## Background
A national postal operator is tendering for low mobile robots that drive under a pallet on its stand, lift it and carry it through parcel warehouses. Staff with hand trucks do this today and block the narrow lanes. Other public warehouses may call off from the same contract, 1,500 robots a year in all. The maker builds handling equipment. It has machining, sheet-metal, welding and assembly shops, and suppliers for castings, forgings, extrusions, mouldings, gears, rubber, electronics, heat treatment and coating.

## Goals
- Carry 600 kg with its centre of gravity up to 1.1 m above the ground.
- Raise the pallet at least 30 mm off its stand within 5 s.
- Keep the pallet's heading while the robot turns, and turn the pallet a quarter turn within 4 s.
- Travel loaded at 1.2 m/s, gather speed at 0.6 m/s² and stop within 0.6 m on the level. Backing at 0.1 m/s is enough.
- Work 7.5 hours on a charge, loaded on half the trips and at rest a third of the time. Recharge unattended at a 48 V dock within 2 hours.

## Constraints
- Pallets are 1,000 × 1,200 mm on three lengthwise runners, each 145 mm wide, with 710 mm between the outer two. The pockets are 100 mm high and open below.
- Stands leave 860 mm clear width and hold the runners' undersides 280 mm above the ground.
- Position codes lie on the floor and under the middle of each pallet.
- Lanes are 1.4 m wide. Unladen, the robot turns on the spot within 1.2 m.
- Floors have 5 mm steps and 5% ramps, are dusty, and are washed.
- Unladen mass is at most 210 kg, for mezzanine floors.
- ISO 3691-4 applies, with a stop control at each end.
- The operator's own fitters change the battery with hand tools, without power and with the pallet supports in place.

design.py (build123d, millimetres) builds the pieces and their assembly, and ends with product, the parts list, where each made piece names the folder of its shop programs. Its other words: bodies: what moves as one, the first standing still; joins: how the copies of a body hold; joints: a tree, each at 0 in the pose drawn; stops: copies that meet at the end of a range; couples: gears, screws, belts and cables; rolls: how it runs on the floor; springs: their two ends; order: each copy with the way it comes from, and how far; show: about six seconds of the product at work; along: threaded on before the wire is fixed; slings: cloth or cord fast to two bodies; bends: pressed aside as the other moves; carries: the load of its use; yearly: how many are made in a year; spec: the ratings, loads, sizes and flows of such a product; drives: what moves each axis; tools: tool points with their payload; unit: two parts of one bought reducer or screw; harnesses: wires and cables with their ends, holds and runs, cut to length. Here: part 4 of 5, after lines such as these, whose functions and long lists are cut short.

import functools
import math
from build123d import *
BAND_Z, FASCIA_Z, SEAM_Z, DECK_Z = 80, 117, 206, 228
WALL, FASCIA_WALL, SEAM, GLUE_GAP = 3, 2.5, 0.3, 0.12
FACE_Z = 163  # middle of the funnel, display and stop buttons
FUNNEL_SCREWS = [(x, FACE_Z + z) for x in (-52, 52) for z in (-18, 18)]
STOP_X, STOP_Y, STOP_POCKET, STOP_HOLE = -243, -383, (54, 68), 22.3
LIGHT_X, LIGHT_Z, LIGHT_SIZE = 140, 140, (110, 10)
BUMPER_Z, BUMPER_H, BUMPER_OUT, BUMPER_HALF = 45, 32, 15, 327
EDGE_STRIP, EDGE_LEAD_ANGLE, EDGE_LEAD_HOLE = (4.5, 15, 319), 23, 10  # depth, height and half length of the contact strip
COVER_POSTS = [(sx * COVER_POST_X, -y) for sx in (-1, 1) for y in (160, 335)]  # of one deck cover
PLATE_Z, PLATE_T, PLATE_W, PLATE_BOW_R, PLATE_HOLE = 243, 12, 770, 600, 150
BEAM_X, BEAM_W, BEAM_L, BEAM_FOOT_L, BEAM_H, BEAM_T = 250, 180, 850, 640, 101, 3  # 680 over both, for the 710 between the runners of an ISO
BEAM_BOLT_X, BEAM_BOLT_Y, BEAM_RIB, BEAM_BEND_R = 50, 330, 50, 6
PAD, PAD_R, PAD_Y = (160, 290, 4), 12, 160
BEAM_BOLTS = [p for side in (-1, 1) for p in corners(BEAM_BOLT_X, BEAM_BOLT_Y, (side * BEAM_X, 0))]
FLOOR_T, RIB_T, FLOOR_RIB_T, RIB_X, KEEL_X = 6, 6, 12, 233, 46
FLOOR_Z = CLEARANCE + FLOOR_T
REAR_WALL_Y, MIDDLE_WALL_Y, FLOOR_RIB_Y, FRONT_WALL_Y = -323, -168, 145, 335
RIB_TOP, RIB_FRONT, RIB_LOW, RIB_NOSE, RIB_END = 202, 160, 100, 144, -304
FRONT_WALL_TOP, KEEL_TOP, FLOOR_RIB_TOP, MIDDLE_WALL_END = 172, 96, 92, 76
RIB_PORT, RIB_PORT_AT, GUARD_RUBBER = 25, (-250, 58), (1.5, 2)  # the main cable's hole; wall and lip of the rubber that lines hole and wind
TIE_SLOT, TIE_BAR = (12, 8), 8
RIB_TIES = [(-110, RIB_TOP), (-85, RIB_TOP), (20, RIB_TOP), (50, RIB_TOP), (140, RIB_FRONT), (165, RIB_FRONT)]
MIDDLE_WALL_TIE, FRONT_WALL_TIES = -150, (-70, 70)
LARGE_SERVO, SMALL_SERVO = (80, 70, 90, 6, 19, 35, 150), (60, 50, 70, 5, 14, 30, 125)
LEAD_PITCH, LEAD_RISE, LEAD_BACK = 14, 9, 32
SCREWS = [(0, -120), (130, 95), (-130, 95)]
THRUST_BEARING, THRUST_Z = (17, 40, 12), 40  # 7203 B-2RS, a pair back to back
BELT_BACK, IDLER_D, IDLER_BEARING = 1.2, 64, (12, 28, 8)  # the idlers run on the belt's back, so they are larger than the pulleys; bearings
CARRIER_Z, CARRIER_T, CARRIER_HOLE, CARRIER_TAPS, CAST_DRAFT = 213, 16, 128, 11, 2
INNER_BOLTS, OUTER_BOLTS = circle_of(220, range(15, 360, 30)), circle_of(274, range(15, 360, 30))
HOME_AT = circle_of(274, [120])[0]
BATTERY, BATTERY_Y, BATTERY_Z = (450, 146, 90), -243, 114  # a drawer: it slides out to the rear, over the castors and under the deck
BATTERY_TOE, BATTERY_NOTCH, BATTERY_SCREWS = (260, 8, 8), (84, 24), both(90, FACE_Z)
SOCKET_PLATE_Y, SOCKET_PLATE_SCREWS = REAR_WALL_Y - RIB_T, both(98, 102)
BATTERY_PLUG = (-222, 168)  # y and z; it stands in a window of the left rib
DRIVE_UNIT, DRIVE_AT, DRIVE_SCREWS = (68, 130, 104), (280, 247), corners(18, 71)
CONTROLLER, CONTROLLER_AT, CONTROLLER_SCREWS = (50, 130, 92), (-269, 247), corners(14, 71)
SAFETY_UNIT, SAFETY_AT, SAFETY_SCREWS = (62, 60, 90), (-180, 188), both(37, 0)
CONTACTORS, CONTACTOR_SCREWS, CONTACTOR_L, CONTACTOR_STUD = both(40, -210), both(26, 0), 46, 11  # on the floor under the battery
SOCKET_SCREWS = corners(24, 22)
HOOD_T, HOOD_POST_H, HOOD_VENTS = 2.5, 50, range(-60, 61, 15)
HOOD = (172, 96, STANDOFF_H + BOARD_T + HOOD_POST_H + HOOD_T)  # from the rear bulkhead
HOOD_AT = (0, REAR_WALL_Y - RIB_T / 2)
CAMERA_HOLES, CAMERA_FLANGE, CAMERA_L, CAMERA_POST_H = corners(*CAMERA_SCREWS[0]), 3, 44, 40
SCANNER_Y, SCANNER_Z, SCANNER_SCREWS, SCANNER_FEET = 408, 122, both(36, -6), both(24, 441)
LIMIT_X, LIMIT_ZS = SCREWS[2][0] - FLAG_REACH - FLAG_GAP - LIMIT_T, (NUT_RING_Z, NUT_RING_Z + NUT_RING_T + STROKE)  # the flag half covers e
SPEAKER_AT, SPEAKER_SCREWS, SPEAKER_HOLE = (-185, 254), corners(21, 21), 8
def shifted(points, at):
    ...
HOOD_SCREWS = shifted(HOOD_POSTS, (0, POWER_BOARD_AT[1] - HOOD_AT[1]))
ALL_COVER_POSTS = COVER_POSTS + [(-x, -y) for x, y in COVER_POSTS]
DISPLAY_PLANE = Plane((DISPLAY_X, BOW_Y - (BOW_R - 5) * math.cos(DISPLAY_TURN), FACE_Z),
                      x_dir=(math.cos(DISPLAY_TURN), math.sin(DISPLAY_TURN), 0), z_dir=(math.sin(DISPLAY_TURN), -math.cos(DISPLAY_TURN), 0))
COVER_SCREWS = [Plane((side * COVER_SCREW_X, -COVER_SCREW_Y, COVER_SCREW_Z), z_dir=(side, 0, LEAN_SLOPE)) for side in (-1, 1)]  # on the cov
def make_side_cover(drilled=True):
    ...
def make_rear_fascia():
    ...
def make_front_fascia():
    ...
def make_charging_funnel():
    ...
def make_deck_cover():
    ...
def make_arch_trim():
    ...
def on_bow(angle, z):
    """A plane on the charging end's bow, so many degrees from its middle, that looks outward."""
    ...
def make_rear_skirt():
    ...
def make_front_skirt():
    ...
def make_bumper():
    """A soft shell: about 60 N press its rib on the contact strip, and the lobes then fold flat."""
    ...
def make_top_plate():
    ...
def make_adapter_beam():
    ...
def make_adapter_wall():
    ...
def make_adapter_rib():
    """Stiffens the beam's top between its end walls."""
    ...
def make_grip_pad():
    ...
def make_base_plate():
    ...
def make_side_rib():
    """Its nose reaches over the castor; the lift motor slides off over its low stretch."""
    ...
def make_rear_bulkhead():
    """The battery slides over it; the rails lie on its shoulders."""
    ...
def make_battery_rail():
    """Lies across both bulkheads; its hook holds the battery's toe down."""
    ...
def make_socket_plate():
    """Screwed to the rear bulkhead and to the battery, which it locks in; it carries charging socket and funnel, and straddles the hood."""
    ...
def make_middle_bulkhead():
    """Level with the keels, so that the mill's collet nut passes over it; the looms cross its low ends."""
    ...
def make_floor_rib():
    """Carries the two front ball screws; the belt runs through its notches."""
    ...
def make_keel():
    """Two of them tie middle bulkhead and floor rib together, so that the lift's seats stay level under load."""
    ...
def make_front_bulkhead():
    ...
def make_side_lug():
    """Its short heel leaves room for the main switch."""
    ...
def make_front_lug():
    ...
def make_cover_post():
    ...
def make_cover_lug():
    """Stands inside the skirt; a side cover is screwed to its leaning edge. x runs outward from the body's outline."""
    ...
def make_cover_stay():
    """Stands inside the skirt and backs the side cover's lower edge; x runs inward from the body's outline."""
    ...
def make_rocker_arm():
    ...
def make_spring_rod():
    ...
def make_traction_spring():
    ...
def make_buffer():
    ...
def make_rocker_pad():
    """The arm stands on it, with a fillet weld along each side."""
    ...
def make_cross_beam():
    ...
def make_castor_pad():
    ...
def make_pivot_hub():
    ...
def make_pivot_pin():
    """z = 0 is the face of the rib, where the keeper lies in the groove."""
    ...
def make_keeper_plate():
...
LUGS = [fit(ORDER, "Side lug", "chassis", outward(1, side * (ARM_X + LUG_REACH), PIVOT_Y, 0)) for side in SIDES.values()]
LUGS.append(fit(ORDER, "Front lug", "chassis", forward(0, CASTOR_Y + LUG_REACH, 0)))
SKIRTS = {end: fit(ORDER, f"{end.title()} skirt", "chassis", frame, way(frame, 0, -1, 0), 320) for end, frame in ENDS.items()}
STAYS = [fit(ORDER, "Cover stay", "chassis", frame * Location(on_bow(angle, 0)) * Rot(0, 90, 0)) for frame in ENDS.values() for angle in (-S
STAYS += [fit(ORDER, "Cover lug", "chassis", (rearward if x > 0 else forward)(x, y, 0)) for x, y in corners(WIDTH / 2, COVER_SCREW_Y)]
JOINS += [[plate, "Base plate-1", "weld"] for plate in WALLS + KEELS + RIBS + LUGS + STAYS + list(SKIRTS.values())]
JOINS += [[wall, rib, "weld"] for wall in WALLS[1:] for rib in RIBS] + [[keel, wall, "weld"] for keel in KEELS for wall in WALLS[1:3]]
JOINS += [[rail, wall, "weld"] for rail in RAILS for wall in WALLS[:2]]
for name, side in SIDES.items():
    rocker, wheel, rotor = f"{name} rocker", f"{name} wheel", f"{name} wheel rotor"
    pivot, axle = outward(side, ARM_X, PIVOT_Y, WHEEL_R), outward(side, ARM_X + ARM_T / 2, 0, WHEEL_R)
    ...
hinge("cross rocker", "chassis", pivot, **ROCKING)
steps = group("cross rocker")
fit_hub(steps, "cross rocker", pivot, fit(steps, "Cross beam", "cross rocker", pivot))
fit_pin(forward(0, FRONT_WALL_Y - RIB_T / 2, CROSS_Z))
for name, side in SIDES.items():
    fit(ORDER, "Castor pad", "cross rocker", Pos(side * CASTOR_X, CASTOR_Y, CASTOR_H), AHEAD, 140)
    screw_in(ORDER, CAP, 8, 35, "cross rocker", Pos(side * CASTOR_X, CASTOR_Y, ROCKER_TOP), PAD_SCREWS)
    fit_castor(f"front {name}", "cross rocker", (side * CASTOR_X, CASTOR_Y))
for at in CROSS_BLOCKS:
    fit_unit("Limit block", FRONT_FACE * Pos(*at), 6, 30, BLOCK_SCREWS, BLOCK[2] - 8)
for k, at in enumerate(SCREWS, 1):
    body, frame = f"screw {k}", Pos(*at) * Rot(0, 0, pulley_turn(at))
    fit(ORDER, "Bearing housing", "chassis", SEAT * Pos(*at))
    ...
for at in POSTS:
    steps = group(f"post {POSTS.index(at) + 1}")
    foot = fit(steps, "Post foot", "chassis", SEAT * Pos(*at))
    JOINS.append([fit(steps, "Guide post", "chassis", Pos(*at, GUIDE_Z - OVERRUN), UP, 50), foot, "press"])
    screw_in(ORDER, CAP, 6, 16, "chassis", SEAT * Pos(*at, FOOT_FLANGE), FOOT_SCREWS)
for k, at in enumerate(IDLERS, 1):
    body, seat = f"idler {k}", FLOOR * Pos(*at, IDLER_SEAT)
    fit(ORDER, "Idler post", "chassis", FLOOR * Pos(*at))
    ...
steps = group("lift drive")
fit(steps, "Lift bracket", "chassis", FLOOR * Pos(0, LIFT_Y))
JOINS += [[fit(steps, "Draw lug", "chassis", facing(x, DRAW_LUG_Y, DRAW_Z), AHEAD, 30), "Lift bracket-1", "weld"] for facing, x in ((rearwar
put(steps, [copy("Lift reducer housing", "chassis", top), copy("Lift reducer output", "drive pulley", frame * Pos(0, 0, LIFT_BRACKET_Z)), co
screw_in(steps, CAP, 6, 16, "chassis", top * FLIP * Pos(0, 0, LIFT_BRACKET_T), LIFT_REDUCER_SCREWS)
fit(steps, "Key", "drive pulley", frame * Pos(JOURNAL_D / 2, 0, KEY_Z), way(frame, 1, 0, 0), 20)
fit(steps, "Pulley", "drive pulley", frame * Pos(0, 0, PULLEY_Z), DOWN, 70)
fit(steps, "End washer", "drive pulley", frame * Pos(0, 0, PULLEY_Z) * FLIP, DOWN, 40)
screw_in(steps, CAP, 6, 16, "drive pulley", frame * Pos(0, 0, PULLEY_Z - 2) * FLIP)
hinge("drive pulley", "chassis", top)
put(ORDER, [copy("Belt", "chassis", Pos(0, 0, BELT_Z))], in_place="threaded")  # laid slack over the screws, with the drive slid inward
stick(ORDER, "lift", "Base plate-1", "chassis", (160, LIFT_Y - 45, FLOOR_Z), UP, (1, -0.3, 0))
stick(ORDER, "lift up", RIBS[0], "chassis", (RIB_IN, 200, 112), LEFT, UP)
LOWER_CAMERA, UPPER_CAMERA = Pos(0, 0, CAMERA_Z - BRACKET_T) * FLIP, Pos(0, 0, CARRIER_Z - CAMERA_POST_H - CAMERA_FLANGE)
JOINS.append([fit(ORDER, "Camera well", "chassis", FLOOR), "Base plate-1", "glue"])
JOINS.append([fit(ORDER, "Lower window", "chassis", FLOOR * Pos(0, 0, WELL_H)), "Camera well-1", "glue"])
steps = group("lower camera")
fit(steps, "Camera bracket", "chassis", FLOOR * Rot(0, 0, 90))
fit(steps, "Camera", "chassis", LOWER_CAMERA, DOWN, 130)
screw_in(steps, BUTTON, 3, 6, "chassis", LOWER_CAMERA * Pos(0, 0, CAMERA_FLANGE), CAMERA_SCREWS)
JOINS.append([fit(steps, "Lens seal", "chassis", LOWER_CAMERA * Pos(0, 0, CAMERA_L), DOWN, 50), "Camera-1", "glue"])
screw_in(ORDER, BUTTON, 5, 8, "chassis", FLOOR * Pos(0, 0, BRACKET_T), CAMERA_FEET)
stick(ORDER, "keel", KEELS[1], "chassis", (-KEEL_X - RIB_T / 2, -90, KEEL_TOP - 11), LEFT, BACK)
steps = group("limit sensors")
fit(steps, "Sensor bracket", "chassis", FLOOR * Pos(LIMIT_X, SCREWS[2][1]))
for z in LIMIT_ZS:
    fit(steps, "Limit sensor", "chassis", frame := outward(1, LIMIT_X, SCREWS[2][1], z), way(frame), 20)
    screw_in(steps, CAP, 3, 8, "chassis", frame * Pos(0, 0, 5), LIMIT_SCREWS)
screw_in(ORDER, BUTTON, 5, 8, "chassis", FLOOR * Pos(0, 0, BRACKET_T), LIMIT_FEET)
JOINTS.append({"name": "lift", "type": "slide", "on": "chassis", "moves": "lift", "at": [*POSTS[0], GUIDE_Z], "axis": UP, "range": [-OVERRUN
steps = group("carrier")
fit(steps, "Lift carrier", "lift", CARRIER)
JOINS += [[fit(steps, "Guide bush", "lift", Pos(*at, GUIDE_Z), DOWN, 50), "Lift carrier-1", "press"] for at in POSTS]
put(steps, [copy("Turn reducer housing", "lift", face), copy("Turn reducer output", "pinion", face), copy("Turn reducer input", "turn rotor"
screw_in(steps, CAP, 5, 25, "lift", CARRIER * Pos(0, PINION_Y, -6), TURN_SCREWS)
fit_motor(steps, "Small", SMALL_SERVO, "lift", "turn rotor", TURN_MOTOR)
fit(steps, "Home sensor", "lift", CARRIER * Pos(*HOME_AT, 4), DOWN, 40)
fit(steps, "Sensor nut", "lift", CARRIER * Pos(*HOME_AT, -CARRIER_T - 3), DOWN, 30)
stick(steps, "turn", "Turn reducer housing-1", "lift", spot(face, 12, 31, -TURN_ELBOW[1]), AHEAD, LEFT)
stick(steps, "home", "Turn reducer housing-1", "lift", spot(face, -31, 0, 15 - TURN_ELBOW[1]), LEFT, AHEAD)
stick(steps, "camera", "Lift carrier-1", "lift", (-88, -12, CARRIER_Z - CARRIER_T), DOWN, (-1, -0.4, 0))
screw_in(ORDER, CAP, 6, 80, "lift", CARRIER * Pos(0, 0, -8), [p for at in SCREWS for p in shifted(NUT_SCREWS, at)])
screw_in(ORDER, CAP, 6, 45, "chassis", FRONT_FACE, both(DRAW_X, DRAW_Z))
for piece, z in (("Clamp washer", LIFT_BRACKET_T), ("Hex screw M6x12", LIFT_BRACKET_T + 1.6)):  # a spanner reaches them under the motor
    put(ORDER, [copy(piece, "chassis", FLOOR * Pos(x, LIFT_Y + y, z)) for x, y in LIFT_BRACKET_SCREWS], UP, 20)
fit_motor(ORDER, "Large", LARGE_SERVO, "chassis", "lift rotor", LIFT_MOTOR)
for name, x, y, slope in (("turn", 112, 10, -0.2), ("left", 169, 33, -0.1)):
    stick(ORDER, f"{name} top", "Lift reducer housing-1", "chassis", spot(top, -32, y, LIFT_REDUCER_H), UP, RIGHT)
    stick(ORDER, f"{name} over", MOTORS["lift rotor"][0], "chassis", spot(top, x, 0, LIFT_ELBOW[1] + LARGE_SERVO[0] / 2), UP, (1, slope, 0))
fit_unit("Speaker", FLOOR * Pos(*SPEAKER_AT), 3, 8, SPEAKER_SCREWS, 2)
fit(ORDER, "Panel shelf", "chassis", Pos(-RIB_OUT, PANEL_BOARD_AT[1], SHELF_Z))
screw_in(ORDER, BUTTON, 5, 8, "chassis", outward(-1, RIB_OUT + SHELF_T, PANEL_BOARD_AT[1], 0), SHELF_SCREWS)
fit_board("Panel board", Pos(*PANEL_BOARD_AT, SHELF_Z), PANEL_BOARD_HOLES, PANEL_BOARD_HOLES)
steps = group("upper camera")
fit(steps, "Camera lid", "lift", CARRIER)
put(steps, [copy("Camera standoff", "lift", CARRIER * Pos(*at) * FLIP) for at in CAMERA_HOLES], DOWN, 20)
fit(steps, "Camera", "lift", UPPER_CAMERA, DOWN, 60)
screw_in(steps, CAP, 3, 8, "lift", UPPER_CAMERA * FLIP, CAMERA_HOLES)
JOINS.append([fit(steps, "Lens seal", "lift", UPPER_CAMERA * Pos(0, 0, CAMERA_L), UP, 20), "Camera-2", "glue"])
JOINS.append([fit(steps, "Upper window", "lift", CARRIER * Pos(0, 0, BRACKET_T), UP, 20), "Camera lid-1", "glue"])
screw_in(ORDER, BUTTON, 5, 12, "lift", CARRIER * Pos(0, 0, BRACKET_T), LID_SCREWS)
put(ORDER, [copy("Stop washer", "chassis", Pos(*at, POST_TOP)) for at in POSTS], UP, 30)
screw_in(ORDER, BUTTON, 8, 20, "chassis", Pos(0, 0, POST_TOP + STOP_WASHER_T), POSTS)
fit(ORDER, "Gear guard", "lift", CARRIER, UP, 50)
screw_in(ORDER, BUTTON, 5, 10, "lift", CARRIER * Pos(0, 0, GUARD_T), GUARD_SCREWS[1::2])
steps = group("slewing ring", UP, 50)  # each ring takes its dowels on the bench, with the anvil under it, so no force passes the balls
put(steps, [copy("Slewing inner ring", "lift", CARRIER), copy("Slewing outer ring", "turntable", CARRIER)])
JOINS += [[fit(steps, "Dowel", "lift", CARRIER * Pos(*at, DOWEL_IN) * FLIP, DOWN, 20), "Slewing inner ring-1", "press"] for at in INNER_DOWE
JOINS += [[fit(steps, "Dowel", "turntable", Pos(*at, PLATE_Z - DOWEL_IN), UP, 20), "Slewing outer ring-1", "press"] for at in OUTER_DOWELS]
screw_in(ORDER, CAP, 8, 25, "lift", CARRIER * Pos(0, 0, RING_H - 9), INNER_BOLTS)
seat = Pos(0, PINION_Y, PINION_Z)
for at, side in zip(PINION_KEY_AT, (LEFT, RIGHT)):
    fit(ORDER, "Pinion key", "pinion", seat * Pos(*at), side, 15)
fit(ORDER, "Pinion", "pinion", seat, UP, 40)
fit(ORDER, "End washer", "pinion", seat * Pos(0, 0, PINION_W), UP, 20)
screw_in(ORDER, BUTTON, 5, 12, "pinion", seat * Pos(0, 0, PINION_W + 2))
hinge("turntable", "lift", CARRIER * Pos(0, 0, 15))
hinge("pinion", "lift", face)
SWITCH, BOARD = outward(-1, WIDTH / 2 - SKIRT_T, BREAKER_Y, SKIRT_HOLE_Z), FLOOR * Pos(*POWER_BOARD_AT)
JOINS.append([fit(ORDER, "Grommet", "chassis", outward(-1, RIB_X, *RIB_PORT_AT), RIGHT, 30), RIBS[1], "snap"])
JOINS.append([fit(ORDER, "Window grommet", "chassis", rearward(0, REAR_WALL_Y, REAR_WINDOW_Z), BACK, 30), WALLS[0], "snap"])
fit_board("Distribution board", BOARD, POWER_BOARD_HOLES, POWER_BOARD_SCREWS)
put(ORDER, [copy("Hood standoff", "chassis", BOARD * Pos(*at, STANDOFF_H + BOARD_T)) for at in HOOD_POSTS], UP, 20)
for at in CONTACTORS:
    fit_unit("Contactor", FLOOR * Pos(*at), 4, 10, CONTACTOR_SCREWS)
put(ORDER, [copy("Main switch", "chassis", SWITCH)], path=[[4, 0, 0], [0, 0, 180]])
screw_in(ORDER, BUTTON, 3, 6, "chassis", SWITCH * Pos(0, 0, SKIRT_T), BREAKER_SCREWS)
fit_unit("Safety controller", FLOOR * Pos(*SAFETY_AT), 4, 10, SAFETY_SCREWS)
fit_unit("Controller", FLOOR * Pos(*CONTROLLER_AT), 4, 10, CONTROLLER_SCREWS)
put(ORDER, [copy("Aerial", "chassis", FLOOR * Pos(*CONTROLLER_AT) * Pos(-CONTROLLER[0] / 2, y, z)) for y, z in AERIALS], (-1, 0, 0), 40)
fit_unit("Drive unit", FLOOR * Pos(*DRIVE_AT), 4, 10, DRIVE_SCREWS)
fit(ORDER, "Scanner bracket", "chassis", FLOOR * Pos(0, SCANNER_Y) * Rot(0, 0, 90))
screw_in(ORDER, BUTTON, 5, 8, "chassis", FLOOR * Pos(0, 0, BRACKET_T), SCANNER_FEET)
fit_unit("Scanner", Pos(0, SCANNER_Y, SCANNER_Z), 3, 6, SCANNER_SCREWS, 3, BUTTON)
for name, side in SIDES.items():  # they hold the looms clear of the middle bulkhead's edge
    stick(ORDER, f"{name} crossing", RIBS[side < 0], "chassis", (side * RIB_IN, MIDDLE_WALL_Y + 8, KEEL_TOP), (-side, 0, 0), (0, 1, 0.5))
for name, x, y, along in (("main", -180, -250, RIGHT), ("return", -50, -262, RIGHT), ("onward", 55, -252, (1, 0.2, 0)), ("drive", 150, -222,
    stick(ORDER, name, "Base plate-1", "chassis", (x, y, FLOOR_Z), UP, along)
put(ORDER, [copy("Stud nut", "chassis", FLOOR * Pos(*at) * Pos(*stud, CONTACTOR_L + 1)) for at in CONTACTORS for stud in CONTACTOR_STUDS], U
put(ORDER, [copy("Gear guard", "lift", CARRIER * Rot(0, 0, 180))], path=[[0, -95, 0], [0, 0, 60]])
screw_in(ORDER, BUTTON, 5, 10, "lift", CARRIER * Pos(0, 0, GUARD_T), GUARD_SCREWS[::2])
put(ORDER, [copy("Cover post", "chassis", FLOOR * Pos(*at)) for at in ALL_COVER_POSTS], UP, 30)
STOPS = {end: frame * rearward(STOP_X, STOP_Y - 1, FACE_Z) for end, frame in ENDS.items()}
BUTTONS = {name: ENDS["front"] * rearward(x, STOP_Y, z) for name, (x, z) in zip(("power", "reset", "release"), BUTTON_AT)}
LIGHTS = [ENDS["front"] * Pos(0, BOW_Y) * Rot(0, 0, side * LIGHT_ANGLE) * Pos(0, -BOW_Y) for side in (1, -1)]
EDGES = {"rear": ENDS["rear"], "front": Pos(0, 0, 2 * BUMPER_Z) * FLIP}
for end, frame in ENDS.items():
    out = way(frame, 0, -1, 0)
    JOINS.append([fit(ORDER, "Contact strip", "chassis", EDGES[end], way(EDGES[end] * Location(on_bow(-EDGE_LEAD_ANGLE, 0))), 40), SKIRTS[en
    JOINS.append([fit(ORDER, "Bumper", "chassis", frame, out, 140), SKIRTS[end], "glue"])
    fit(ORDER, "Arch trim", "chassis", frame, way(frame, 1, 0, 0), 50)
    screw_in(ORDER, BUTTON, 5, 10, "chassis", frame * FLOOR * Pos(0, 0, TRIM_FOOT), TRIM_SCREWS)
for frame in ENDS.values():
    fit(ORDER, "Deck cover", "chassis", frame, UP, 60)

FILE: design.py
screw_in(ORDER, BUTTON, 5, 12, "chassis", Pos(0, 0, SEAM_Z + WALL), ALL_COVER_POSTS)
fit(ORDER, "Bellows", "chassis", Pos(0, 0, DECK_Z), UP, 40)
JOINS += [["Bellows-1", f"Deck cover-{k}", "glue"] for k in (1, 2)]  # self-adhesive hook-and-loop tape, here and on the gear guard

# Plate and pallet adapter
PLATE_TOP = Pos(0, 0, PLATE_Z + PLATE_T)
fit(ORDER, "Top plate", "turntable", Pos(0, 0, PLATE_Z), UP, 30)
screw_in(ORDER, SUNK, 8, 25, "turntable", PLATE_TOP, OUTER_BOLTS)
for name, side in SIDES.items():
    frame = PLATE_TOP * Pos(side * BEAM_X, 0)
    steps = group(f"{name} beam", UP, 30)
    beam = fit(steps, "Adapter beam", "turntable", frame)
    rib = fit(steps, "Adapter rib", "turntable", frame * outward(1, 0, 0, BEAM_H - BEAM_T - BEAM_RIB / 2), DOWN, 110)
    walls = [fit(steps, "Adapter wall", "turntable", frame * Rot(0, 0, turn), DOWN, 110) for turn in (90, -90)]
    JOINS += [[plate, beam, "weld"] for plate in (rib, *walls)] + [[rib, wall, "weld"] for wall in walls]
    JOINS += [[fit(steps, "Grip pad", "turntable", frame * Pos(0, y, BEAM_H), UP, 20), beam, "glue"] for y in (-PAD_Y, PAD_Y)]
put(ORDER, [copy("Beam washer", "turntable", PLATE_TOP * Pos(*at, BEAM_T)) for at in BEAM_BOLTS], UP, 110)
screw_in(ORDER, CAP, 10, 16, "turntable", PLATE_TOP * Pos(0, 0, BEAM_T + 2), BEAM_BOLTS)

# Battery, hood and side covers go in last and from the ends, so for service they come out with plate, bellows and deck in place, on a dead robot too
BATTERY_AT, SOCKET, REAR_FACE = Pos(0, BATTERY_Y, BATTERY_Z), rearward(0, SOCKET_PLATE_Y + RIB_T / 2, FACE_Z), rearward(0, SOCKET_PLATE_Y - RIB_T / 2, 0)
fit(ORDER, "Battery", "chassis", BATTERY_AT, BACK, 320)
steps = group("socket plate", BACK, 180)
fit(steps, "Socket plate", "chassis", rearward(0, SOCKET_PLATE_Y, 0))
pins = [copy(pin, "chassis", SOCKET * Pos(*at)) for pin, points in (("Power pin", POWER_PINS), ("Signal pin", SIGNAL_PINS)) for at in points]
put(steps, [copy("Charging socket", "chassis", SOCKET), *pins], AHEAD, 50)
screw_in(steps, BUTTON, 4, 8, "chassis", SOCKET * FLIP * Pos(0, 0, 4), SOCKET_SCREWS)
screw_in(ORDER, CAP, 6, 16, "chassis", REAR_FACE, SOCKET_PLATE_SCREWS + BATTERY_SCREWS)
put(ORDER, [copy("Board hood", "chassis", FLOOR * Pos(*HOOD_AT))], path=[[0, -21, 0], [0, 0, 45], [0, -140, 0]])
put(ORDER, [copy("Thumb screw", "chassis", FLOOR * Pos(*at, HOOD[2])) for at in shifted(HOOD_SCREWS, HOOD_AT)], UP, 15)
for end, frame in ENDS.items():
    out, inward, stop = way(frame, 0, -1, 0), way(frame, 0, 1, 0), STOPS[end]
    steps = group(f"{end} cover", out, 380)
    cover = fit(steps, "Side cover", "chassis", frame)
    JOINS.append([fascia := fit(steps, f"{end.title()} fascia", "chassis", frame, inward, 380), cover, "glue"])
    fit(steps, "Stop disc", "chassis", stop * Pos(0, 0, -1), out, 50)
    put(steps, [copy("Stop body", "chassis", stop), copy("Stop head", f"{end} stop", stop)], out, 60)
    fit(steps, "Stop nut", "chassis", stop * Pos(0, 0, 1 - FASCIA_WALL), inward, 30)
    fit(steps, "Stop contacts", "chassis", stop * Rot(0, 0, 90), inward, 30)
    JOINTS.append({"name": f"{end} stop", "type": "slide", "on": "chassis", "moves": f"{end} stop", "at": spot(stop), "axis": inward, "range": [0, 5]})
    if end == "rear":
        JOINS.append([fit(steps, "Display", "chassis", Location(DISPLAY_PLANE.offset(-FASCIA_WALL)), inward, 40), fascia, "glue"])
    else:
        for name, button in BUTTONS.items():
            put(steps, [copy("Button body", "chassis", button), copy("Button cap", cap := f"{name} button", button)], out, 80)
            fit(steps, "Button nut", "chassis", button * Pos(0, 0, 2 - FASCIA_WALL), inward, 45)
            JOINTS.append({"name": cap, "type": "slide", "on": "chassis", "moves": cap, "at": spot(button), "axis": inward, "range": [0, 2.5]})
        for light in LIGHTS:
            JOINS.append([fit(steps, "Light strip", "chassis", light, way(light, 0, -1, 0), 30), fascia, "glue"])
    for plane in COVER_SCREWS:
        fit(ORDER, "Cover screw", "chassis", seat := frame * Location(plane), way(seat), 17)
fit(ORDER, "Charging funnel", "chassis", ENDS["rear"], BACK, 140)
screw_in(ORDER, BUTTON, 4, 10, "chassis", REAR_FACE * Pos(0, 0, FASCIA_WALL), FUNNEL_SCREWS)


# ---------------------------------------------------------------- wiring
#
# Rails
#   48 V battery, 50 A, 100 A for seconds: through the two-pole main switch, which is also the breaker, on 10 mm2.
#   48 V drives, 40 A with both wheels at their rating: contactors K1 and K2 in series, drive unit. The lift runs at standstill only.
#   48 V distribution board: the tap is of the same 10 mm2 silicone wire (75 A) as far as the board's 30 A fuse, so nothing thinner hangs on the breaker.
#     Behind that fuse lie the 5 A fuse of the converters and the ideal diode, through which the charging socket gives 24 A on 6 mm2.
#   24 V, 2.4 A: converter on the distribution board, for controller, safety controller, coils and panel board.
#   24 V brakes, 1.8 A: second converter there, switched by the safety controller.
#   24 V fused, 0.8 A: the 1.5 A fuse on the panel board, for the thin wires to scanner, lights, sensors, buttons and drive logic.
#   12 V cameras and 5 V display: from the controller. 5 V and 3.3 V of the panel board: made on it.
# Loads and inputs
#   Each motor, its encoder and its brake: one axis of the drive unit, by that motor's loom; the home sensor shares the turntable's.
#   Safety controller, 15 of its 20 inputs: stop buttons 4, contact strips 2, scanner 2, wheel speeds 4, mirror contacts, reset, brake release.
#   Its 8 outputs: K1, K2, safe torque off 2, supply of the wheels' brakes and of the lift's and turntable's, scanner field by wheel speed 2.
#   On a stop the drives ramp down; after 1 s at most it cuts torque, brake supplies and contactors, whatever the drive unit does.
#   While the release button is held it frees the wheels' brakes, with the torque off, so that the robot can be pushed.
#   Lift sensors, light strips and speaker: panel board. Cameras and display: controller. Power button: the battery's wake line.
#   The charger has a CAN bus of its own, to the controller's second port; the robot's bus reaches no pin outside.
#   The ground of the battery's data lead lies behind a resettable fuse, so that it takes no share of the drives' return.

SUPPLY, FUSED, CAN, DOCK = ["+24V", "GND"], ["+24VF", "GND"], ["CAN_H", "CAN_L"], ["DOCK_H", "DOCK_L", "DOCKED"]
PINOUT = {
    "battery": [*CAN, "WAKE", "PACK_GND"],
    "charger": ["PIN_H", "PIN_L", "PIN_DOCKED"],
    "coils": ["K1", "GND", "MIRROR_OUT", "MIRROR_LINK", "K2", "GND", "MIRROR_LINK", "MIRROR_IN"],
    "controller supply": [*SUPPLY, *CAN, *DOCK, "WAKE"],
    "safety supply": [*SUPPLY, "+24VB", "GND", "K1", "K2", "MIRROR_OUT", "MIRROR_IN"],
    "controller trunk": [*SUPPLY, *CAN, "SCAN_A", "SCAN_B", "WAKE", "GND"],
    "safety trunk": ["STOP_A1", "STOP_B1", "STOP_A2", "STOP_B2", "EDGE_1", "EDGE_2", "OSSD_1", "OSSD_2", "FIELD_1", "FIELD_2", "RESET", "RELEASE", *CAN],
    "drive safety": ["STO_1", "STO_2", "WHEEL_BRAKES", "LIFT_BRAKES", "GND", "LEFT_A", "LEFT_B", "RIGHT_A", "RIGHT_B", "GND"],
    "front stop": ["STOP_A1", "STOP_B1", "STOP_A2", "STOP_B2"],
    "rear stop": ["STOP_A3", "STOP_B3", "STOP_A4", "STOP_B4"],
    "front edge": ["EDGE_1", "EDGE_2"],
    "rear edge": ["EDGE_3", "EDGE_4"],
    "buttons": ["WAKE", "GND", "RESET", "+24VF", "RELEASE", "+24VF"],
    "light": ["+24VF", "RED", "GREEN", "BLUE"],
    "scanner": [*FUSED, "SCAN_A", "SCAN_B", "OSSD_1", "OSSD_2", "FIELD_1", "FIELD_2"],
    "drive logic": [*FUSED, *CAN],
    "lower limit": [*FUSED, "LIFT_LOW"],
    "upper limit": [*FUSED, "LIFT_HIGH"],
    "speaker": ["SPEAKER_P", "SPEAKER_N"],
    "display": ["+5V", "GND", "DISPLAY_TX", "DISPLAY_RX"],
}
COLOURS = ["brown", "white", "yellow", "green", "blue", "grey", "orange", "violet"]
HEAVY, MAIN = "6 mm2 silicone", "10 mm2 silicone"


def colour(net, k):
    return "black" if net in ("GND", "PACK_RETURN", "PACK_GND") else "red" if net[0] == "+" or net in ("CHARGE", "PACK") else COLOURS[k % len(COLOURS)]


def wires(nets, a, b, first=1, size="AWG24", amps=0.2):
    """Wires from pins first, first + 1, ... of end a to pins 1, 2, ... of end b."""
    return [[net, f"{a}.{first + k}", f"{b}.{k + 1}", f"{size} {colour(net, k)}", amps] for k, net in enumerate(nets)]


def cable(kind, d, nets, a, b, first=1, amps=0.3):
    return {"kind": kind, "d": d, "from": a, "to": b, "cores": [[net, str(first + k), str(k + 1), COLOURS[k], amps] for k, net in enumerate(nets)]}


def end_on(on, by, frame, **more):
    """An end that leaves along the frame's z, with its pins along x."""
    return {"on": on, "by": by, "at": spot(frame), "out": way(frame), "row": way(frame, 1, 0, 0), **more}


def lead(on, at, out, pitch=1.6):
    return end_on(on, "lead", Location(Plane(at, z_dir=out)), pitch=pitch)


def sockets_of(on, face, sockets):
    return {name: end_on(on, plug, face * Pos(x, y), keyed="numbered label") for name, (plug, x, y) in sockets.items()}


def header(board, ref):
    return {"board": f"{board} board-1", "ref": ref, "keyed": "numbered label"}


def tie(on, at, along):
    return {"tie": on, "at": list(at), "along": list(along)}


def rib_tie(side, k, offset):
    """On the outer face of a rib, or with a negative offset on its inner face."""
    y, top = RIB_TIES[k]
    return tie(RIBS[side < 0], (side * (RIB_X + offset), y, top - TIE_BAR / 2), AHEAD)


def mount_tie(name, radius):
    mount, frame = TIE_MOUNTS[name]
    return tie(mount, spot(frame, z=5.7 + radius), way(frame, 0, 1, 0))


def on_cover(end, angle):
    frame = ENDS[end] * Location(on_bow(-angle, 96))
    return {"by": "tape", "on": f"Side cover-{list(ENDS).index(end) + 1}", "at": spot(frame, z=-7), "along": way(frame, -1, 0, 0)}


def harness(name, ends, runs, holds=None, after=f"Tie mount-{len(TIE_MOUNTS)}", cover=None, **conductors):
    runs = [{"via": run, "cover": cover} if cover and isinstance(run, list) else run for run in runs]
    return {"name": name, "after": after, "ends": ends, "holds": holds or {}, "runs": runs, **conductors}


def stop_ends(end, k):
    frame = STOPS[end] * Rot(0, 0, 90)
    return {name: end_on(f"Stop contacts-{k}", "ferrule", frame * Pos(0, 19 * side, -39) * Rot(-90 * side, 0, 0), pitch=10, after=f"@{end} cover") for name, side in (("outer", 1), ("inner", -1))}


def edge_lead(end, k):
    return end_on(f"Contact strip-{k}", "lead", EDGES[end] * Location(on_bow(-EDGE_LEAD_ANGLE, BUMPER_Z)) * Pos(0, 0, -6) * FLIP, pitch=1.6)


def contactor_stud(k, side):
    return {"on": f"Contactor-{k}", "by": "ring M5", "at": spot(FLOOR * Pos(*CONTACTORS[k - 1]), side * CONTACTOR_STUD, 0, CONTACTOR_L), "out": [side, 0, 0], "row": list(UP)}


def switch_terminal(name):
    return end_on("Main switch-1", "ferrule", SWITCH * Location(BREAKER_TERMINALS[name]), pitch=BREAKER_POLES)


def motor_loom(name, axis, rotor, size, wire, amps, holds, runs):
    case, frame = MOTORS[rotor][0], MOTOR_PLACES[rotor] * Pos(0, size[0] / 2 + LEAD_RISE, LEAD_BACK - size[6])
    ends = {"phases": end_on(case, "lead", frame * Pos(-LEAD_PITCH / 2, 0), pitch=3.7), "encoder": end_on(case, "lead", frame * Pos(LEAD_PITCH / 2, 0)),
            "power": DRIVE[axis], "io": DRIVE[f"{axis}_io"]}
    phases, signals = [[f"{axis.upper()}_{net}" for net in nets] for nets in ("UVW", ("5V", "0V", "DATA_P", "DATA_N", "BRAKE_P", "BRAKE_N"))]
    return harness(name, ends, runs, holds, wires=wires(phases, "power", "phases", size=wire, amps=amps), cables=[cable("6x0.14 screened robot cable", 5, signals, "io", "encoder", amps=0.5)])


DRIVE = sockets_of("Drive unit-1", FLOOR * Pos(*DRIVE_AT, DRIVE_UNIT[2]), DRIVE_SOCKETS)
COMPUTER = sockets_of("Controller-1", FLOOR * Pos(*CONTROLLER_AT, CONTROLLER[2]), CONTROLLER_SOCKETS)
SAFETY = sockets_of("Safety controller-1", FLOOR * Pos(*SAFETY_AT, SAFETY_UNIT[2]), SAFETY_SOCKETS)
PACK = {**sockets_of("Battery-1", BATTERY_AT * Location(BATTERY_END), BATTERY_POWER), **sockets_of("Battery-1", BATTERY_AT * Location(BATTERY_NOTCH_FACE), BATTERY_DATA)}
COVER_PLUG = {"by": "Micro-Fit 2x4", "at": [-112, -378, 150], "row": list(UP)}  # a hand reaches it through the funnel's opening

TURN_LOOM = motor_loom("Turntable motor", "turn", "turn rotor", SMALL_SERVO, "AWG18 silicone", 10,
                       {"moving": mount_tie("turn", 4.5), "side": mount_tie("home", 1.8), "fixed": mount_tie("turn top", 4.5), "over": mount_tie("turn over", 4.5)},
                       [["phases", 133, "moving"], ["encoder", 133, "moving"], ["home", 95, "side", 200, [-70, 222, 158], [-92, 262, 192], "fixed"],
                        {"via": ["moving", 220, [-55, 220, 140], [-86, 255, 178], "fixed"], "cover": "braid"}, ["fixed", 150, "over"], ["over", 200, [235, 262, 205], "power"], ["over", 220, [255, 262, 200], "io"]])
TURN_LOOM["ends"]["home"] = lead("Home sensor-1", (*HOME_AT, CARRIER_Z - 30), DOWN)
TURN_LOOM["cables"].append(cable("3x0.14 robot cable", 3.2, [*FUSED, "HOME"], "io", "home", first=7, amps=0.05))

HARNESSES = [
    harness("Battery", {"pack": {**PACK["power"], "after": "@socket plate"}, "switch": switch_terminal("line")}, [["pack", 115, [-288, -226, 150], "switch"]],
            wires=wires(["PACK_RETURN", "PACK"], "pack", "switch", size=MAIN, amps=42)),
    harness("Main",
            {"switch": switch_terminal("load"), "tap": {"by": "splice", "at": [-115, -252, FLOOR_Z + 12], "along": list(RIGHT), "row": list(AHEAD), "pitch": 10}, "board": {**header("Distribution", "J1"), "out": list(AHEAD)},
             "k1": contactor_stud(1, -1), "k2": contactor_stud(2, 1), "drive": DRIVE["supply"]},
            [["switch", 100, [-RIB_X, *RIB_PORT_AT], "t0", 68, "tap"], ["tap", 90, "k1"], ["tap", 69, "t1"], ["t1", 130, [10, -275, 52], "board"], ["t1", 110, "onward", 105, "t2"], ["k2", 105, "t2"],
             ["t2", 125, [205, -200, 72], "t3", 140, [218, -125, 145], "t4", 140, "t5", 190, [238, 130, 208], [268, 178, 208], "drive"]],
            {"t0": mount_tie("main", 6), "t1": mount_tie("return", 7), "onward": mount_tie("onward", 3.5), "t2": mount_tie("drive", 6),
             "t3": mount_tie("right crossing", 6), "t4": rib_tie(1, 1, -9), "t5": rib_tie(1, 3, -9)},
            wires=wires(["GND", "+48V"], "switch", "tap", size=MAIN, amps=42) + wires(["GND", "+48V"], "tap", "board", size=MAIN, amps=24)
            + [["+48V", "tap.2", "k1.1", f"{MAIN} red", 40], ["DRIVE", "k2.1", "drive.2", f"{MAIN} orange", 40], ["GND", "tap.1", "drive.1", f"{MAIN} black", 40]]),
    harness("Contactor link", {"k1": contactor_stud(1, 1), "k2": contactor_stud(2, -1)}, [["k1", 36, "k2"]], wires=[["DRIVE_LINK", "k1.1", "k2.1", f"{MAIN} red", 40]]),
    harness("Charger",
            {"power": header("Distribution", "J2"), "data": header("Distribution", "J5"),
             "pins": lead("Charging socket-1", spot(SOCKET, 8, -17, -16), DOWN, 6), "signals": lead("Charging socket-1", spot(SOCKET, -10, -17, -16), DOWN)},
            [["pins", 150, [14, -300, 100], [40, -275, 68], "power"], {"via": ["signals", 115, [-8, -312, 98], [-4, -330, 84], "data"], "cover": "twisted"}], after="@socket plate",
            wires=wires(["GND", "CHARGE"], "power", "pins", size=HEAVY, amps=24) + wires(PINOUT["charger"], "data", "signals")),
    harness("Coils", {"board": header("Distribution", "J6"), **{f"k{k}": lead(f"Contactor-{k}", spot(FLOOR * Pos(*at), 0, -20, 34), BACK) for k, at in enumerate(CONTACTORS, 1)}},
            [["k1", 125, [-20, -300, 78], "board"], ["k2", 140, [-5, -290, 78], "board"]], cover="sleeve",
            wires=wires(PINOUT["coils"][:4], "board", "k1") + wires(PINOUT["coils"][4:], "board", "k2", 5)),
    harness("Control",
            {"board": header("Distribution", "J3"), "computer": COMPUTER["supply"], "serial": COMPUTER["display"], "safety": SAFETY["supply"], "rear": SAFETY["rear"],
             "strip": {**edge_lead("rear", 1), "after": "Contact strip-1"}, "cover": {**COVER_PLUG, "out": list(LEFT), "mates": "Rear cover.plug", "after": "@rear cover"}},
            [["board", 110, [-54, -323, 84], [-66, -296, 62], "t0", 135, [-148, -262, 66], "onward", 95, "t1", 140, [-218, -135, 145], "t3"],
             ["cover", 245, [-190, -345, 160], [-240, -300, 195], "t2"], ["strip", 30, "floor", 100, "post", 185, [-284, -322, 165], [-248, -272, 198], "t2"],
             ["t2", 116, "t3", 166, "t4", 130, "t5"], ["t5", 65, "computer"], ["t5", 90, "serial"], ["t4", 180, [-235, 115, 200], [-205, 160, 180], "safety"], ["t4", 200, [-230, 112, 205], [-182, 160, 185], "rear"]],
            {"t0": mount_tie("control", 4.5), "onward": mount_tie("control onward", 4.5), "t1": mount_tie("left crossing", 4.5),
             "t2": tie(RIBS[1], (-RIB_X, BATTERY_PLUG[0], RIB_TOP + 3), AHEAD),
             "t3": tie(RIBS[1], (-RIB_X, RIB_TIES[0][0], RIB_TOP + 5.5), AHEAD), "t4": rib_tie(-1, 3, 9.5), "t5": rib_tie(-1, 5, 6.5),
             "post": {**tie("Cover post-2", (COVER_POSTS[1][0] + 8, COVER_POSTS[1][1], 115), UP), "after": "Contact strip-1"},
             "floor": {"by": "tape", "on": "Base plate-1", "at": [-273, -368, FLOOR_Z + 1.6], "along": [-0.4, 1, 0], "after": "Contact strip-1"}}, cover="twisted",
            wires=wires(PINOUT["controller supply"], "board", "computer", size="AWG22", amps=1.8) + wires(PINOUT["safety supply"], "board", "safety", 9, "AWG22", 1.8)
            + wires(PINOUT["rear stop"], "cover", "rear") + wires(PINOUT["rear edge"], "rear", "strip", 5) + wires(PINOUT["display"], "cover", "serial", 5, "AWG26", 0.4)),
    harness("Battery data", {"board": header("Distribution", "J4"), "pack": PACK["data"]}, [["board", 85, [-30, -323, 84], [-30, -308, 105], "pack"]], after="Battery-1",
            cover="twisted", wires=wires(PINOUT["battery"], "board", "pack")),
    harness("Rear cover",
            {"plug": {**COVER_PLUG, "out": list(RIGHT), "mates": "Control.cover"}, **stop_ends("rear", 1),
             "display": end_on("Display-1", "JST GH 4", Location(DISPLAY_PLANE.offset(-FASCIA_WALL - 14)) * FLIP)},
            [["plug", 120, [-90, -392, 140], [-88, -425, 104], "t1"], ["t1", 120, [-150, -425, 110], [-150, -402, 145], "display"], ["t1", 65, "t2"],
             ["t2", 150, [-205, -400, 135], [-195, -365, 168], "inner"], ["t2", 180, [-250, -396, 110], [-282, -365, 145], "outer"]],
            {"t1": on_cover("rear", 10), "t2": on_cover("rear", 15)}, "@rear cover", "twisted",
            wires=wires(PINOUT["rear stop"][:2], "plug", "outer") + wires(PINOUT["rear stop"][2:], "plug", "inner", 3) + wires(PINOUT["display"], "plug", "display", 5, "AWG26", 0.4)),
    harness("Trunk", {"board": header("Panel", "J1"), "computer": COMPUTER["trunk"], "safety": SAFETY["trunk"]},
            [["board", 105, [-238, 272, 178], "computer"], ["board", 115, [-202, 240, 178], "safety"]], cover="twisted",
            wires=wires(PINOUT["controller trunk"], "board", "computer", size="AWG22", amps=0.8) + wires(PINOUT["safety trunk"], "board", "safety", 9)),
    harness("Cameras", {"up": COMPUTER["up"], "down": COMPUTER["down"], "lower": lead("Camera-1", spot(LOWER_CAMERA, -25, 0, 6), LEFT), "upper": lead("Camera-2", spot(UPPER_CAMERA, -25, 0, 6), LEFT)},
            [["upper", 69, "carrier", 195, [-150, -42, 182], [-205, -30, 190], "t2"], ["lower", 118, [-62, -35, 102], "keel", 135, [-85, -148, 88], "t0"], ["t0", 175, [-190, -148, 120], [-214, -122, 175], "t1", 110, "t2"],
             ["t2", 235, [-232, 100, 210], [-240, 160, 200], "up"], ["t2", 260, [-232, 105, 215], [-245, 175, 205], "down"]],
            {"carrier": mount_tie("camera", 2.5), "keel": mount_tie("keel", 2.5),
             "t0": tie(WALLS[1], (MIDDLE_WALL_TIE, MIDDLE_WALL_Y + 6, KEEL_TOP - 4), LEFT), "t1": rib_tie(-1, 1, -6), "t2": rib_tie(-1, 2, -8)},
            cables=[cable("6x0.14 screened robot cable", 5, ["+12V", "GND", *[f"{b.upper()}_{pair}" for pair in ("TX_P", "TX_N", "RX_P", "RX_N")]], a, b) for a, b in (("up", "upper"), ("down", "lower"))]),
    motor_loom("Right wheel motor", "right", "right wheel rotor", LARGE_SERVO, "AWG14 silicone", 19, {"rib": rib_tie(1, 4, -9)},
               [["phases", 205, [200, 40, 153], "rib"], ["encoder", 195, [200, 40, 160], "rib"], ["rib", 145, [235, 195, 185], [255, 218, 192], "power"], ["rib", 165, [238, 198, 185], [272, 220, 190], "io"]]),
    motor_loom("Left wheel motor", "left", "left wheel rotor", LARGE_SERVO, "AWG14 silicone", 19, {"rib": rib_tie(-1, 4, -9), "top": mount_tie("left top", 5.2), "over": mount_tie("left over", 5.2)},
               [["phases", 195, [-200, 40, 153], "rib"], ["encoder", 205, [-200, 40, 160], "rib"], {"via": ["rib", 310, [-205, 205, 190], [-130, 295, 212], "top", 215, "over"], "cover": "braid"},
                ["over", 140, [240, 280, 205], "power"], ["over", 165, [260, 280, 200], "io"]]),
    motor_loom("Lift motor", "lift", "lift rotor", LARGE_SERVO, "AWG14 silicone", 19, {"floor": mount_tie("lift", 5.2), "rib": mount_tie("lift up", 5.2)},
               [["phases", 150, [135, 268, 105], [122, 250, 72], "floor"], ["encoder", 155, [135, 275, 105], [122, 255, 72], "floor"], ["floor", 115, "rib"],
                ["rib", 165, [222, 212, 175], [248, 236, 196], "power"], ["rib", 190, [222, 212, 175], [265, 240, 196], "io"]]),
    TURN_LOOM,
    harness("Drive logic", {"board": header("Panel", "J5"), "safety": SAFETY["drive"], "logic": DRIVE["logic"], "stop": DRIVE["safety"]},
            [["board", 95, [-125, 322, 174], "t1"], ["safety", 210, [-155, 235, 172], [-125, 318, 182], "t1"], ["t1", 145, "t2"], ["t2", 260, [220, 328, 182], [275, 308, 180], "logic"], ["t2", 235, [215, 328, 180], [252, 310, 178], "stop"]],
            {f"t{k}": tie(WALLS[3], (x, FRONT_WALL_Y, FRONT_WALL_TOP + 4), RIGHT) for k, x in enumerate(FRONT_WALL_TIES, 1)}, cover="twisted",
            wires=wires(PINOUT["drive logic"], "board", "logic") + wires(PINOUT["drive safety"], "safety", "stop", size="AWG22", amps=1)),
    harness("Scanner", {"board": header("Panel", "J4"), "scanner": lead("Scanner-1", (-30, SCANNER_Y - 10, SCANNER_Z + 26), LEFT)}, [["board", 205, [-152, 332, 182], [-110, 378, 170], "scanner"]],
            cover="twisted", wires=wires(PINOUT["scanner"], "board", "scanner")),
    harness("Lift sensors", {"board": header("Panel", "J6"), **{name: lead(f"Limit sensor-{k + 1}", (LIMIT_X + 5, SCREWS[2][1] + 17, LIMIT_ZS[k]), AHEAD) for k, name in enumerate(("lower", "upper"))}},
            [["board", 150, [-178, 215, 160], [-182, 160, 148], "lower"], ["board", 155, [-172, 215, 168], [-184, 160, 188], "upper"]],
            cables=[cable("3x0.14 cable", 3.2, PINOUT[f"{name} limit"], "board", name, first, 0.05) for name, first in (("lower", 1), ("upper", 4))]),
    harness("Speaker", {"board": header("Panel", "J7"), "speaker": lead("Speaker-1", (*SPEAKER_AT, FLOOR_Z + 32), UP)}, [["board", 135, [-208, 228, 152], [-217, 220, 120], [-200, 238, 95], "speaker"]],
            cover="twisted", wires=wires(PINOUT["speaker"], "board", "speaker", amps=0.5)),
    harness("Front contact strip", {"board": header("Panel", "J3"), "strip": edge_lead("front", 2)}, [["strip", 39, "t", 185, [-262, 328, 80], [-245, 316, 150], [-225, 305, 160], "board"]],
            {"t": {"by": "tape", "on": "Base plate-1", "at": [-266, 358, FLOOR_Z + 1.6], "along": list(BACK)}}, "Contact strip-2", "twisted", wires=wires(PINOUT["front edge"], "board", "strip")),

    harness("Front cover",
            {"board": header("Panel", "J2"), **stop_ends("front", 2),
             **{name: end_on(f"Button body-{k}", "solder", button * Pos(0, 0, -37) * FLIP, pitch=9.5) for k, (name, button) in enumerate(BUTTONS.items(), 1)},
             **{name: end_on(f"Light strip-{k + 1}", "JST SH 4", LIGHTS[k] * Location(on_bow(0, LIGHT_Z)) * Pos(0, 0, -13) * FLIP) for k, name in enumerate(("left", "right"))}},
            [{"via": ["board", 270, [-185, 285, 185], [-150, 280, 192], [-150, 330, 195], [-195, 375, 200], "t0"], "cover": "braid"},  # its loop lets the cover come 150 forward, to be unplugged
             ["t0", 135, [-205, 378, 168], [-205, 335, 178], "power"], ["t0", 172, [-205, 378, 168], [-205, 335, 182], [-232, 318, 186], "reset"],
             ["t0", 165, [-205, 378, 168], [-205, 335, 172], [-230, 318, 162], "release"], ["t0", 145, [-190, 412, 118], "t1"], ["t1", 95, [-105, 420, 118], "left"],
             ["t1", 110, "t2", 115, "t3"], ["t3", 95, [128, 412, 122], "right"], ["t3", 90, "t4"], ["t4", 155, [200, 405, 135], [195, 365, 168], "inner"], ["t4", 190, [250, 396, 110], [282, 365, 145], "outer"]],
            {"t0": {"by": "tape", "on": "Front fascia-1", "at": [STOP_X + STOP_POCKET[0] / 2 + FASCIA_WALL + 4, 398, FACE_Z + 19], "along": list(DOWN)},
             **{f"t{k}": on_cover("front", angle) for k, angle in enumerate((-11, -2, 7, 14), 1)}}, "@front cover",
            wires=wires(PINOUT["front stop"][:2], "board", "outer") + wires(PINOUT["front stop"][2:], "board", "inner", 3)
            + [wire for k, name in enumerate(BUTTONS) for wire in wires(PINOUT["buttons"][2 * k:2 * k + 2], "board", name, 5 + 2 * k)]
            + wires(PINOUT["light"], "board", "left", 11, "AWG28") + wires(PINOUT["light"], "board", "right", 15, "AWG28")),
]


def placed(piece, shape):
    return [place * shape for place in PLACES[piece]]


if __name__ == "__main__":
    assembly = Compound(children=[
        *placed("Base plate", make_base_plate()),  # Base plate
        *placed("Rear bulkhead", make_rear_bulkhead()),  # Rear bulkhead
        *placed("Middle bulkhead", make_middle_bulkhead()),  # Middle bulkhead
        *placed("Floor rib", make_floor_rib()),  # Floor rib
        *placed("Front bulkhead", make_front_bulkhead()),  # Front bulkhead
        *placed("Keel", make_keel()),  # Keel
        *placed("Side rib", make_side_rib()),  # Side rib
        *placed("Battery rail", make_battery_rail()),  # Battery rail
        *placed("Side lug", make_side_lug()),  # Side lug
        *placed("Front lug", make_front_lug()),  # Front lug
        *placed("Rear skirt", make_rear_skirt()),  # Rear skirt
        *placed("Front skirt", make_front_skirt()),  # Front skirt
        *placed("Cover stay", make_cover_stay()),  # Cover stay
        *placed("Cover lug", make_cover_lug()),  # Cover lug
        *placed("Limit block", make_limit_block()),  # Limit block
        *placed("Rocker arm", make_rocker_arm()),  # Rocker arm
        *placed("Rocker pad", make_rocker_pad()),  # Rocker pad
        *placed("Buffer", make_buffer()),  # Buffer
        *placed("Spring rod", make_spring_rod()),  # Spring rod
        *placed("Traction spring", make_traction_spring()),  # Traction spring
        *placed("Castor pad", make_castor_pad()),  # Castor pad
        *placed("Pivot hub", make_pivot_hub()),  # Pivot hub
        *placed("Pivot bush", make_pivot_bush()),  # Pivot bush
        *placed("Hub reducer housing", make_hub_reducer_housing()),  # Hub reducer housing
        *placed("Hub reducer drum", make_hub_reducer_drum()),  # Hub reducer drum
        *placed("Hub reducer input", sun_shaft(LARGE_SERVO)),  # Hub reducer input
        *placed("Pivot pin", make_pivot_pin()),  # Pivot pin
        *placed("Keeper plate", make_keeper_plate()),  # Keeper plate
        *placed("Large servo case", make_large_servo_case()),  # Large servo case
        *placed("Large servo rotor", make_large_servo_rotor()),  # Large servo rotor
        *placed("Wheel rim", make_wheel_rim()),  # Wheel rim
        *placed("Tyre", make_tyre()),  # Tyre
        *placed("Castor plate", make_castor_plate()),  # Castor plate
        *placed("Castor fork", make_castor_fork()),  # Castor fork
        *placed("Castor wheels", make_castor_wheels()),  # Castor wheels
        *placed("Cross beam", make_cross_beam()),  # Cross beam
        *placed("Bearing housing", make_bearing_housing()),  # Bearing housing
        *placed("Bearing shim", make_bearing_shim()),  # Bearing shim
        *placed("Thrust bearing outer ring", outer_ring(THRUST_BEARING)),  # Thrust bearing outer ring
        *placed("Thrust bearing inner ring", inner_ring(THRUST_BEARING)),  # Thrust bearing inner ring
        *placed("Bearing cap", make_bearing_cap()),  # Bearing cap
        *placed("Ball screw", make_ball_screw()),  # Ball screw
        *placed("Ball nut", make_ball_nut()),  # Ball nut
        *placed("Flange ring", make_flange_ring()),  # Flange ring
        *placed("Locating pin", make_locating_pin()),  # Locating pin
        *placed("Key", make_key()),  # Key
        *placed("Pulley", make_pulley()),  # Pulley
        *placed("Lock nut", make_lock_nut()),  # Lock nut
        *placed("Post foot", make_post_foot()),  # Post foot
        *placed("Guide post", make_guide_post()),  # Guide post
        *placed("Idler post", make_idler_post()),  # Idler post
        *placed("Idler roller", make_idler_roller()),  # Idler roller
        *placed("Idler bearing outer ring", outer_ring(IDLER_BEARING)),  # Idler bearing outer ring
        *placed("Idler bearing inner ring", inner_ring(IDLER_BEARING)),  # Idler bearing inner ring
        *placed("Idler washer", make_idler_washer()),  # Idler washer
        *placed("Lift bracket", make_lift_bracket()),  # Lift bracket
        *placed("Draw lug", make_draw_lug()),  # Draw lug
        *placed("Clamp washer", make_clamp_washer()),  # Clamp washer
        *placed("Lift reducer housing", make_lift_reducer_housing()),  # Lift reducer housing
        *placed("Lift reducer output", make_lift_reducer_output()),  # Lift reducer output
        *placed("Lift reducer input", sun_shaft(LARGE_SERVO)),  # Lift reducer input
        *placed("End washer", make_end_washer()),  # End washer
        *placed("Belt", make_belt()),  # Belt
        *placed("Panel shelf", make_panel_shelf()),  # Panel shelf
        *placed("Speaker", make_speaker()),  # Speaker
        *placed("Standoff", make_standoff()),  # Standoff
        *placed("Panel board", make_panel_board()),  # Panel board
        *placed("Lower window", make_lower_window()),  # Lower window
        *placed("Camera bracket", make_camera_bracket()),  # Camera bracket
        *placed("Camera", make_camera()),  # Camera
        *placed("Camera well", make_camera_well()),  # Camera well
        *placed("Camera lid", make_camera_lid()),  # Camera lid
        *placed("Camera standoff", make_standoff(CAMERA_POST_H)),  # Camera standoff
        *placed("Lens seal", make_lens_seal()),  # Lens seal
        *placed("Sensor bracket", make_sensor_bracket()),  # Sensor bracket
        *placed("Limit sensor", make_limit_sensor()),  # Limit sensor
        *placed("Lift carrier", make_lift_carrier()),  # Lift carrier
        *placed("Guide bush", make_guide_bush()),  # Guide bush
        *placed("Dowel", make_dowel()),  # Dowel
        *placed("Turn reducer housing", make_turn_reducer_housing()),  # Turn reducer housing
        *placed("Turn reducer output", make_turn_reducer_output()),  # Turn reducer output
        *placed("Turn reducer input", sun_shaft(SMALL_SERVO)),  # Turn reducer input
        *placed("Small servo case", make_small_servo_case()),  # Small servo case
        *placed("Small servo rotor", make_small_servo_rotor()),  # Small servo rotor
        *placed("Home sensor", make_home_sensor()),  # Home sensor
        *placed("Sensor nut", make_sensor_nut()),  # Sensor nut
        *placed("Stop washer", make_stop_washer()),  # Stop washer
        *placed("Gear guard", make_gear_guard()),  # Gear guard
        *placed("Slewing inner ring", make_slewing_inner_ring()),  # Slewing inner ring
        *placed("Slewing outer ring", make_slewing_outer_ring()),  # Slewing outer ring
        *placed("Pinion", make_pinion()),  # Pinion
        *placed("Pinion key", make_pinion_key()),  # Pinion key
        *placed("Power pin", make_power_pin()),  # Power pin
        *placed("Signal pin", make_signal_pin()),  # Signal pin
        *placed("Charging socket", make_charging_socket()),  # Charging socket
        *placed("Socket plate", make_socket_plate()),  # Socket plate
        *placed("Grommet", make_grommet()),  # Grommet
        *placed("Window grommet", make_window_grommet()),  # Window grommet
        *placed("Contactor", make_contactor()),  # Contactor
        *placed("Main switch", make_main_switch()),  # Main switch
        *placed("Distribution board", make_distribution_board()),  # Distribution board
        *placed("Board hood", make_board_hood()),  # Board hood
        *placed("Hood standoff", make_standoff(HOOD_POST_H)),  # Hood standoff
        *placed("Thumb screw", make_thumb_screw()),  # Thumb screw
        *placed("Cover screw", make_screw(BUTTON, 5, 12)),  # Cover screw
        *placed("Safety controller", make_safety_controller()),  # Safety controller
        *placed("Controller", make_controller()),  # Controller
        *placed("Aerial", make_aerial()),  # Aerial
        *placed("Drive unit", make_drive_unit()),  # Drive unit
        *placed("Scanner bracket", make_scanner_bracket()),  # Scanner bracket
        *placed("Scanner", make_scanner()),  # Scanner
        *placed("Battery", make_battery()),  # Battery
        *placed("Tie mount", make_tie_mount()),  # Tie mount
        *placed("Stud nut", make_stud_nut()),  # Stud nut
        *placed("Cover post", make_cover_post()),  # Cover post
        *placed("Contact strip", make_contact_strip()),  # Contact strip
        *placed("Bumper", make_bumper()),  # Bumper
        *placed("Arch trim", make_arch_trim()),  # Arch trim
        *placed("Side cover", make_side_cover()),  # Side cover
        *placed("Rear fascia", make_rear_fascia()),  # Rear fascia
        *placed("Stop disc", make_stop_disc()),  # Stop disc
        *placed("Stop body", make_stop_body()),  # Stop body
        *placed("Stop head", make_stop_head()),  # Stop head
        *placed("Stop nut", make_stop_nut()),  # Stop nut
        *placed("Stop contacts", make_stop_contacts()),  # Stop contacts
        *placed("Display", make_display()),  # Display
        *placed("Front fascia", make_front_fascia()),  # Front fascia
        *placed("Button body", make_button_body()),  # Button body
        *placed("Button cap", make_button_cap()),  # Button cap
        *placed("Button nut", make_button_nut()),  # Button nut
        *placed("Light strip", make_light_strip()),  # Light strip
        *placed("Deck cover", make_deck_cover()),  # Deck cover
        *placed("Bellows", make_bellows()),  # Bellows
        *placed("Charging funnel", make_charging_funnel()),  # Charging funnel
        *placed("Upper window", make_upper_window()),  # Upper window
        *placed("Top plate", make_top_plate()),  # Top plate
        *placed("Adapter beam", make_adapter_beam()),  # Adapter beam
        *placed("Adapter rib", make_adapter_rib()),  # Adapter rib
        *placed("Adapter wall", make_adapter_wall()),  # Adapter wall
        *placed("Grip pad", make_grip_pad()),  # Grip pad
        *placed("Beam washer", make_beam_washer()),  # Beam washer
        *placed("Countersunk screw M6x40", make_screw(SUNK, 6, 40)),  # Countersunk screw M6x40
        *placed("Countersunk screw M8x25", make_screw(SUNK, 8, 25)),  # Countersunk screw M8x25
        *placed("Cap screw M3x8", make_screw(CAP, 3, 8)),  # Cap screw M3x8
        *placed("Cap screw M4x10", make_screw(CAP, 4, 10)),  # Cap screw M4x10
        *placed("Cap screw M5x16", make_screw(CAP, 5, 16)),  # Cap screw M5x16
        *placed("Cap screw M5x25", make_screw(CAP, 5, 25)),  # Cap screw M5x25
        *placed("Cap screw M6x10", make_screw(CAP, 6, 10)),  # Cap screw M6x10
        *placed("Hex screw M6x12", make_hex_screw(6, 12, 10, 4)),  # Hex screw M6x12
        *placed("Cap screw M6x16", make_screw(CAP, 6, 16)),  # Cap screw M6x16
        *placed("Cap screw M6x30", make_screw(CAP, 6, 30)),  # Cap screw M6x30
        *placed("Cap screw M6x45", make_screw(CAP, 6, 45)),  # Cap screw M6x45
        *placed("Cap screw M6x65", make_screw(CAP, 6, 65)),  # Cap screw M6x65
        *placed("Cap screw M6x80", make_screw(CAP, 6, 80)),  # Cap screw M6x80
        *placed("Cap screw M8x20", make_screw(CAP, 8, 20)),  # Cap screw M8x20
        *placed("Cap screw M8x25", make_screw(CAP, 8, 25)),  # Cap screw M8x25
        *placed("Cap screw M8x30", make_screw(CAP, 8, 30)),  # Cap screw M8x30
        *placed("Cap screw M8x35", make_screw(CAP, 8, 35)),  # Cap screw M8x35
        *placed("Cap screw M10x16", make_screw(CAP, 10, 16)),  # Cap screw M10x16
        *placed("Button screw M3x6", make_screw(BUTTON, 3, 6)),  # Button screw M3x6
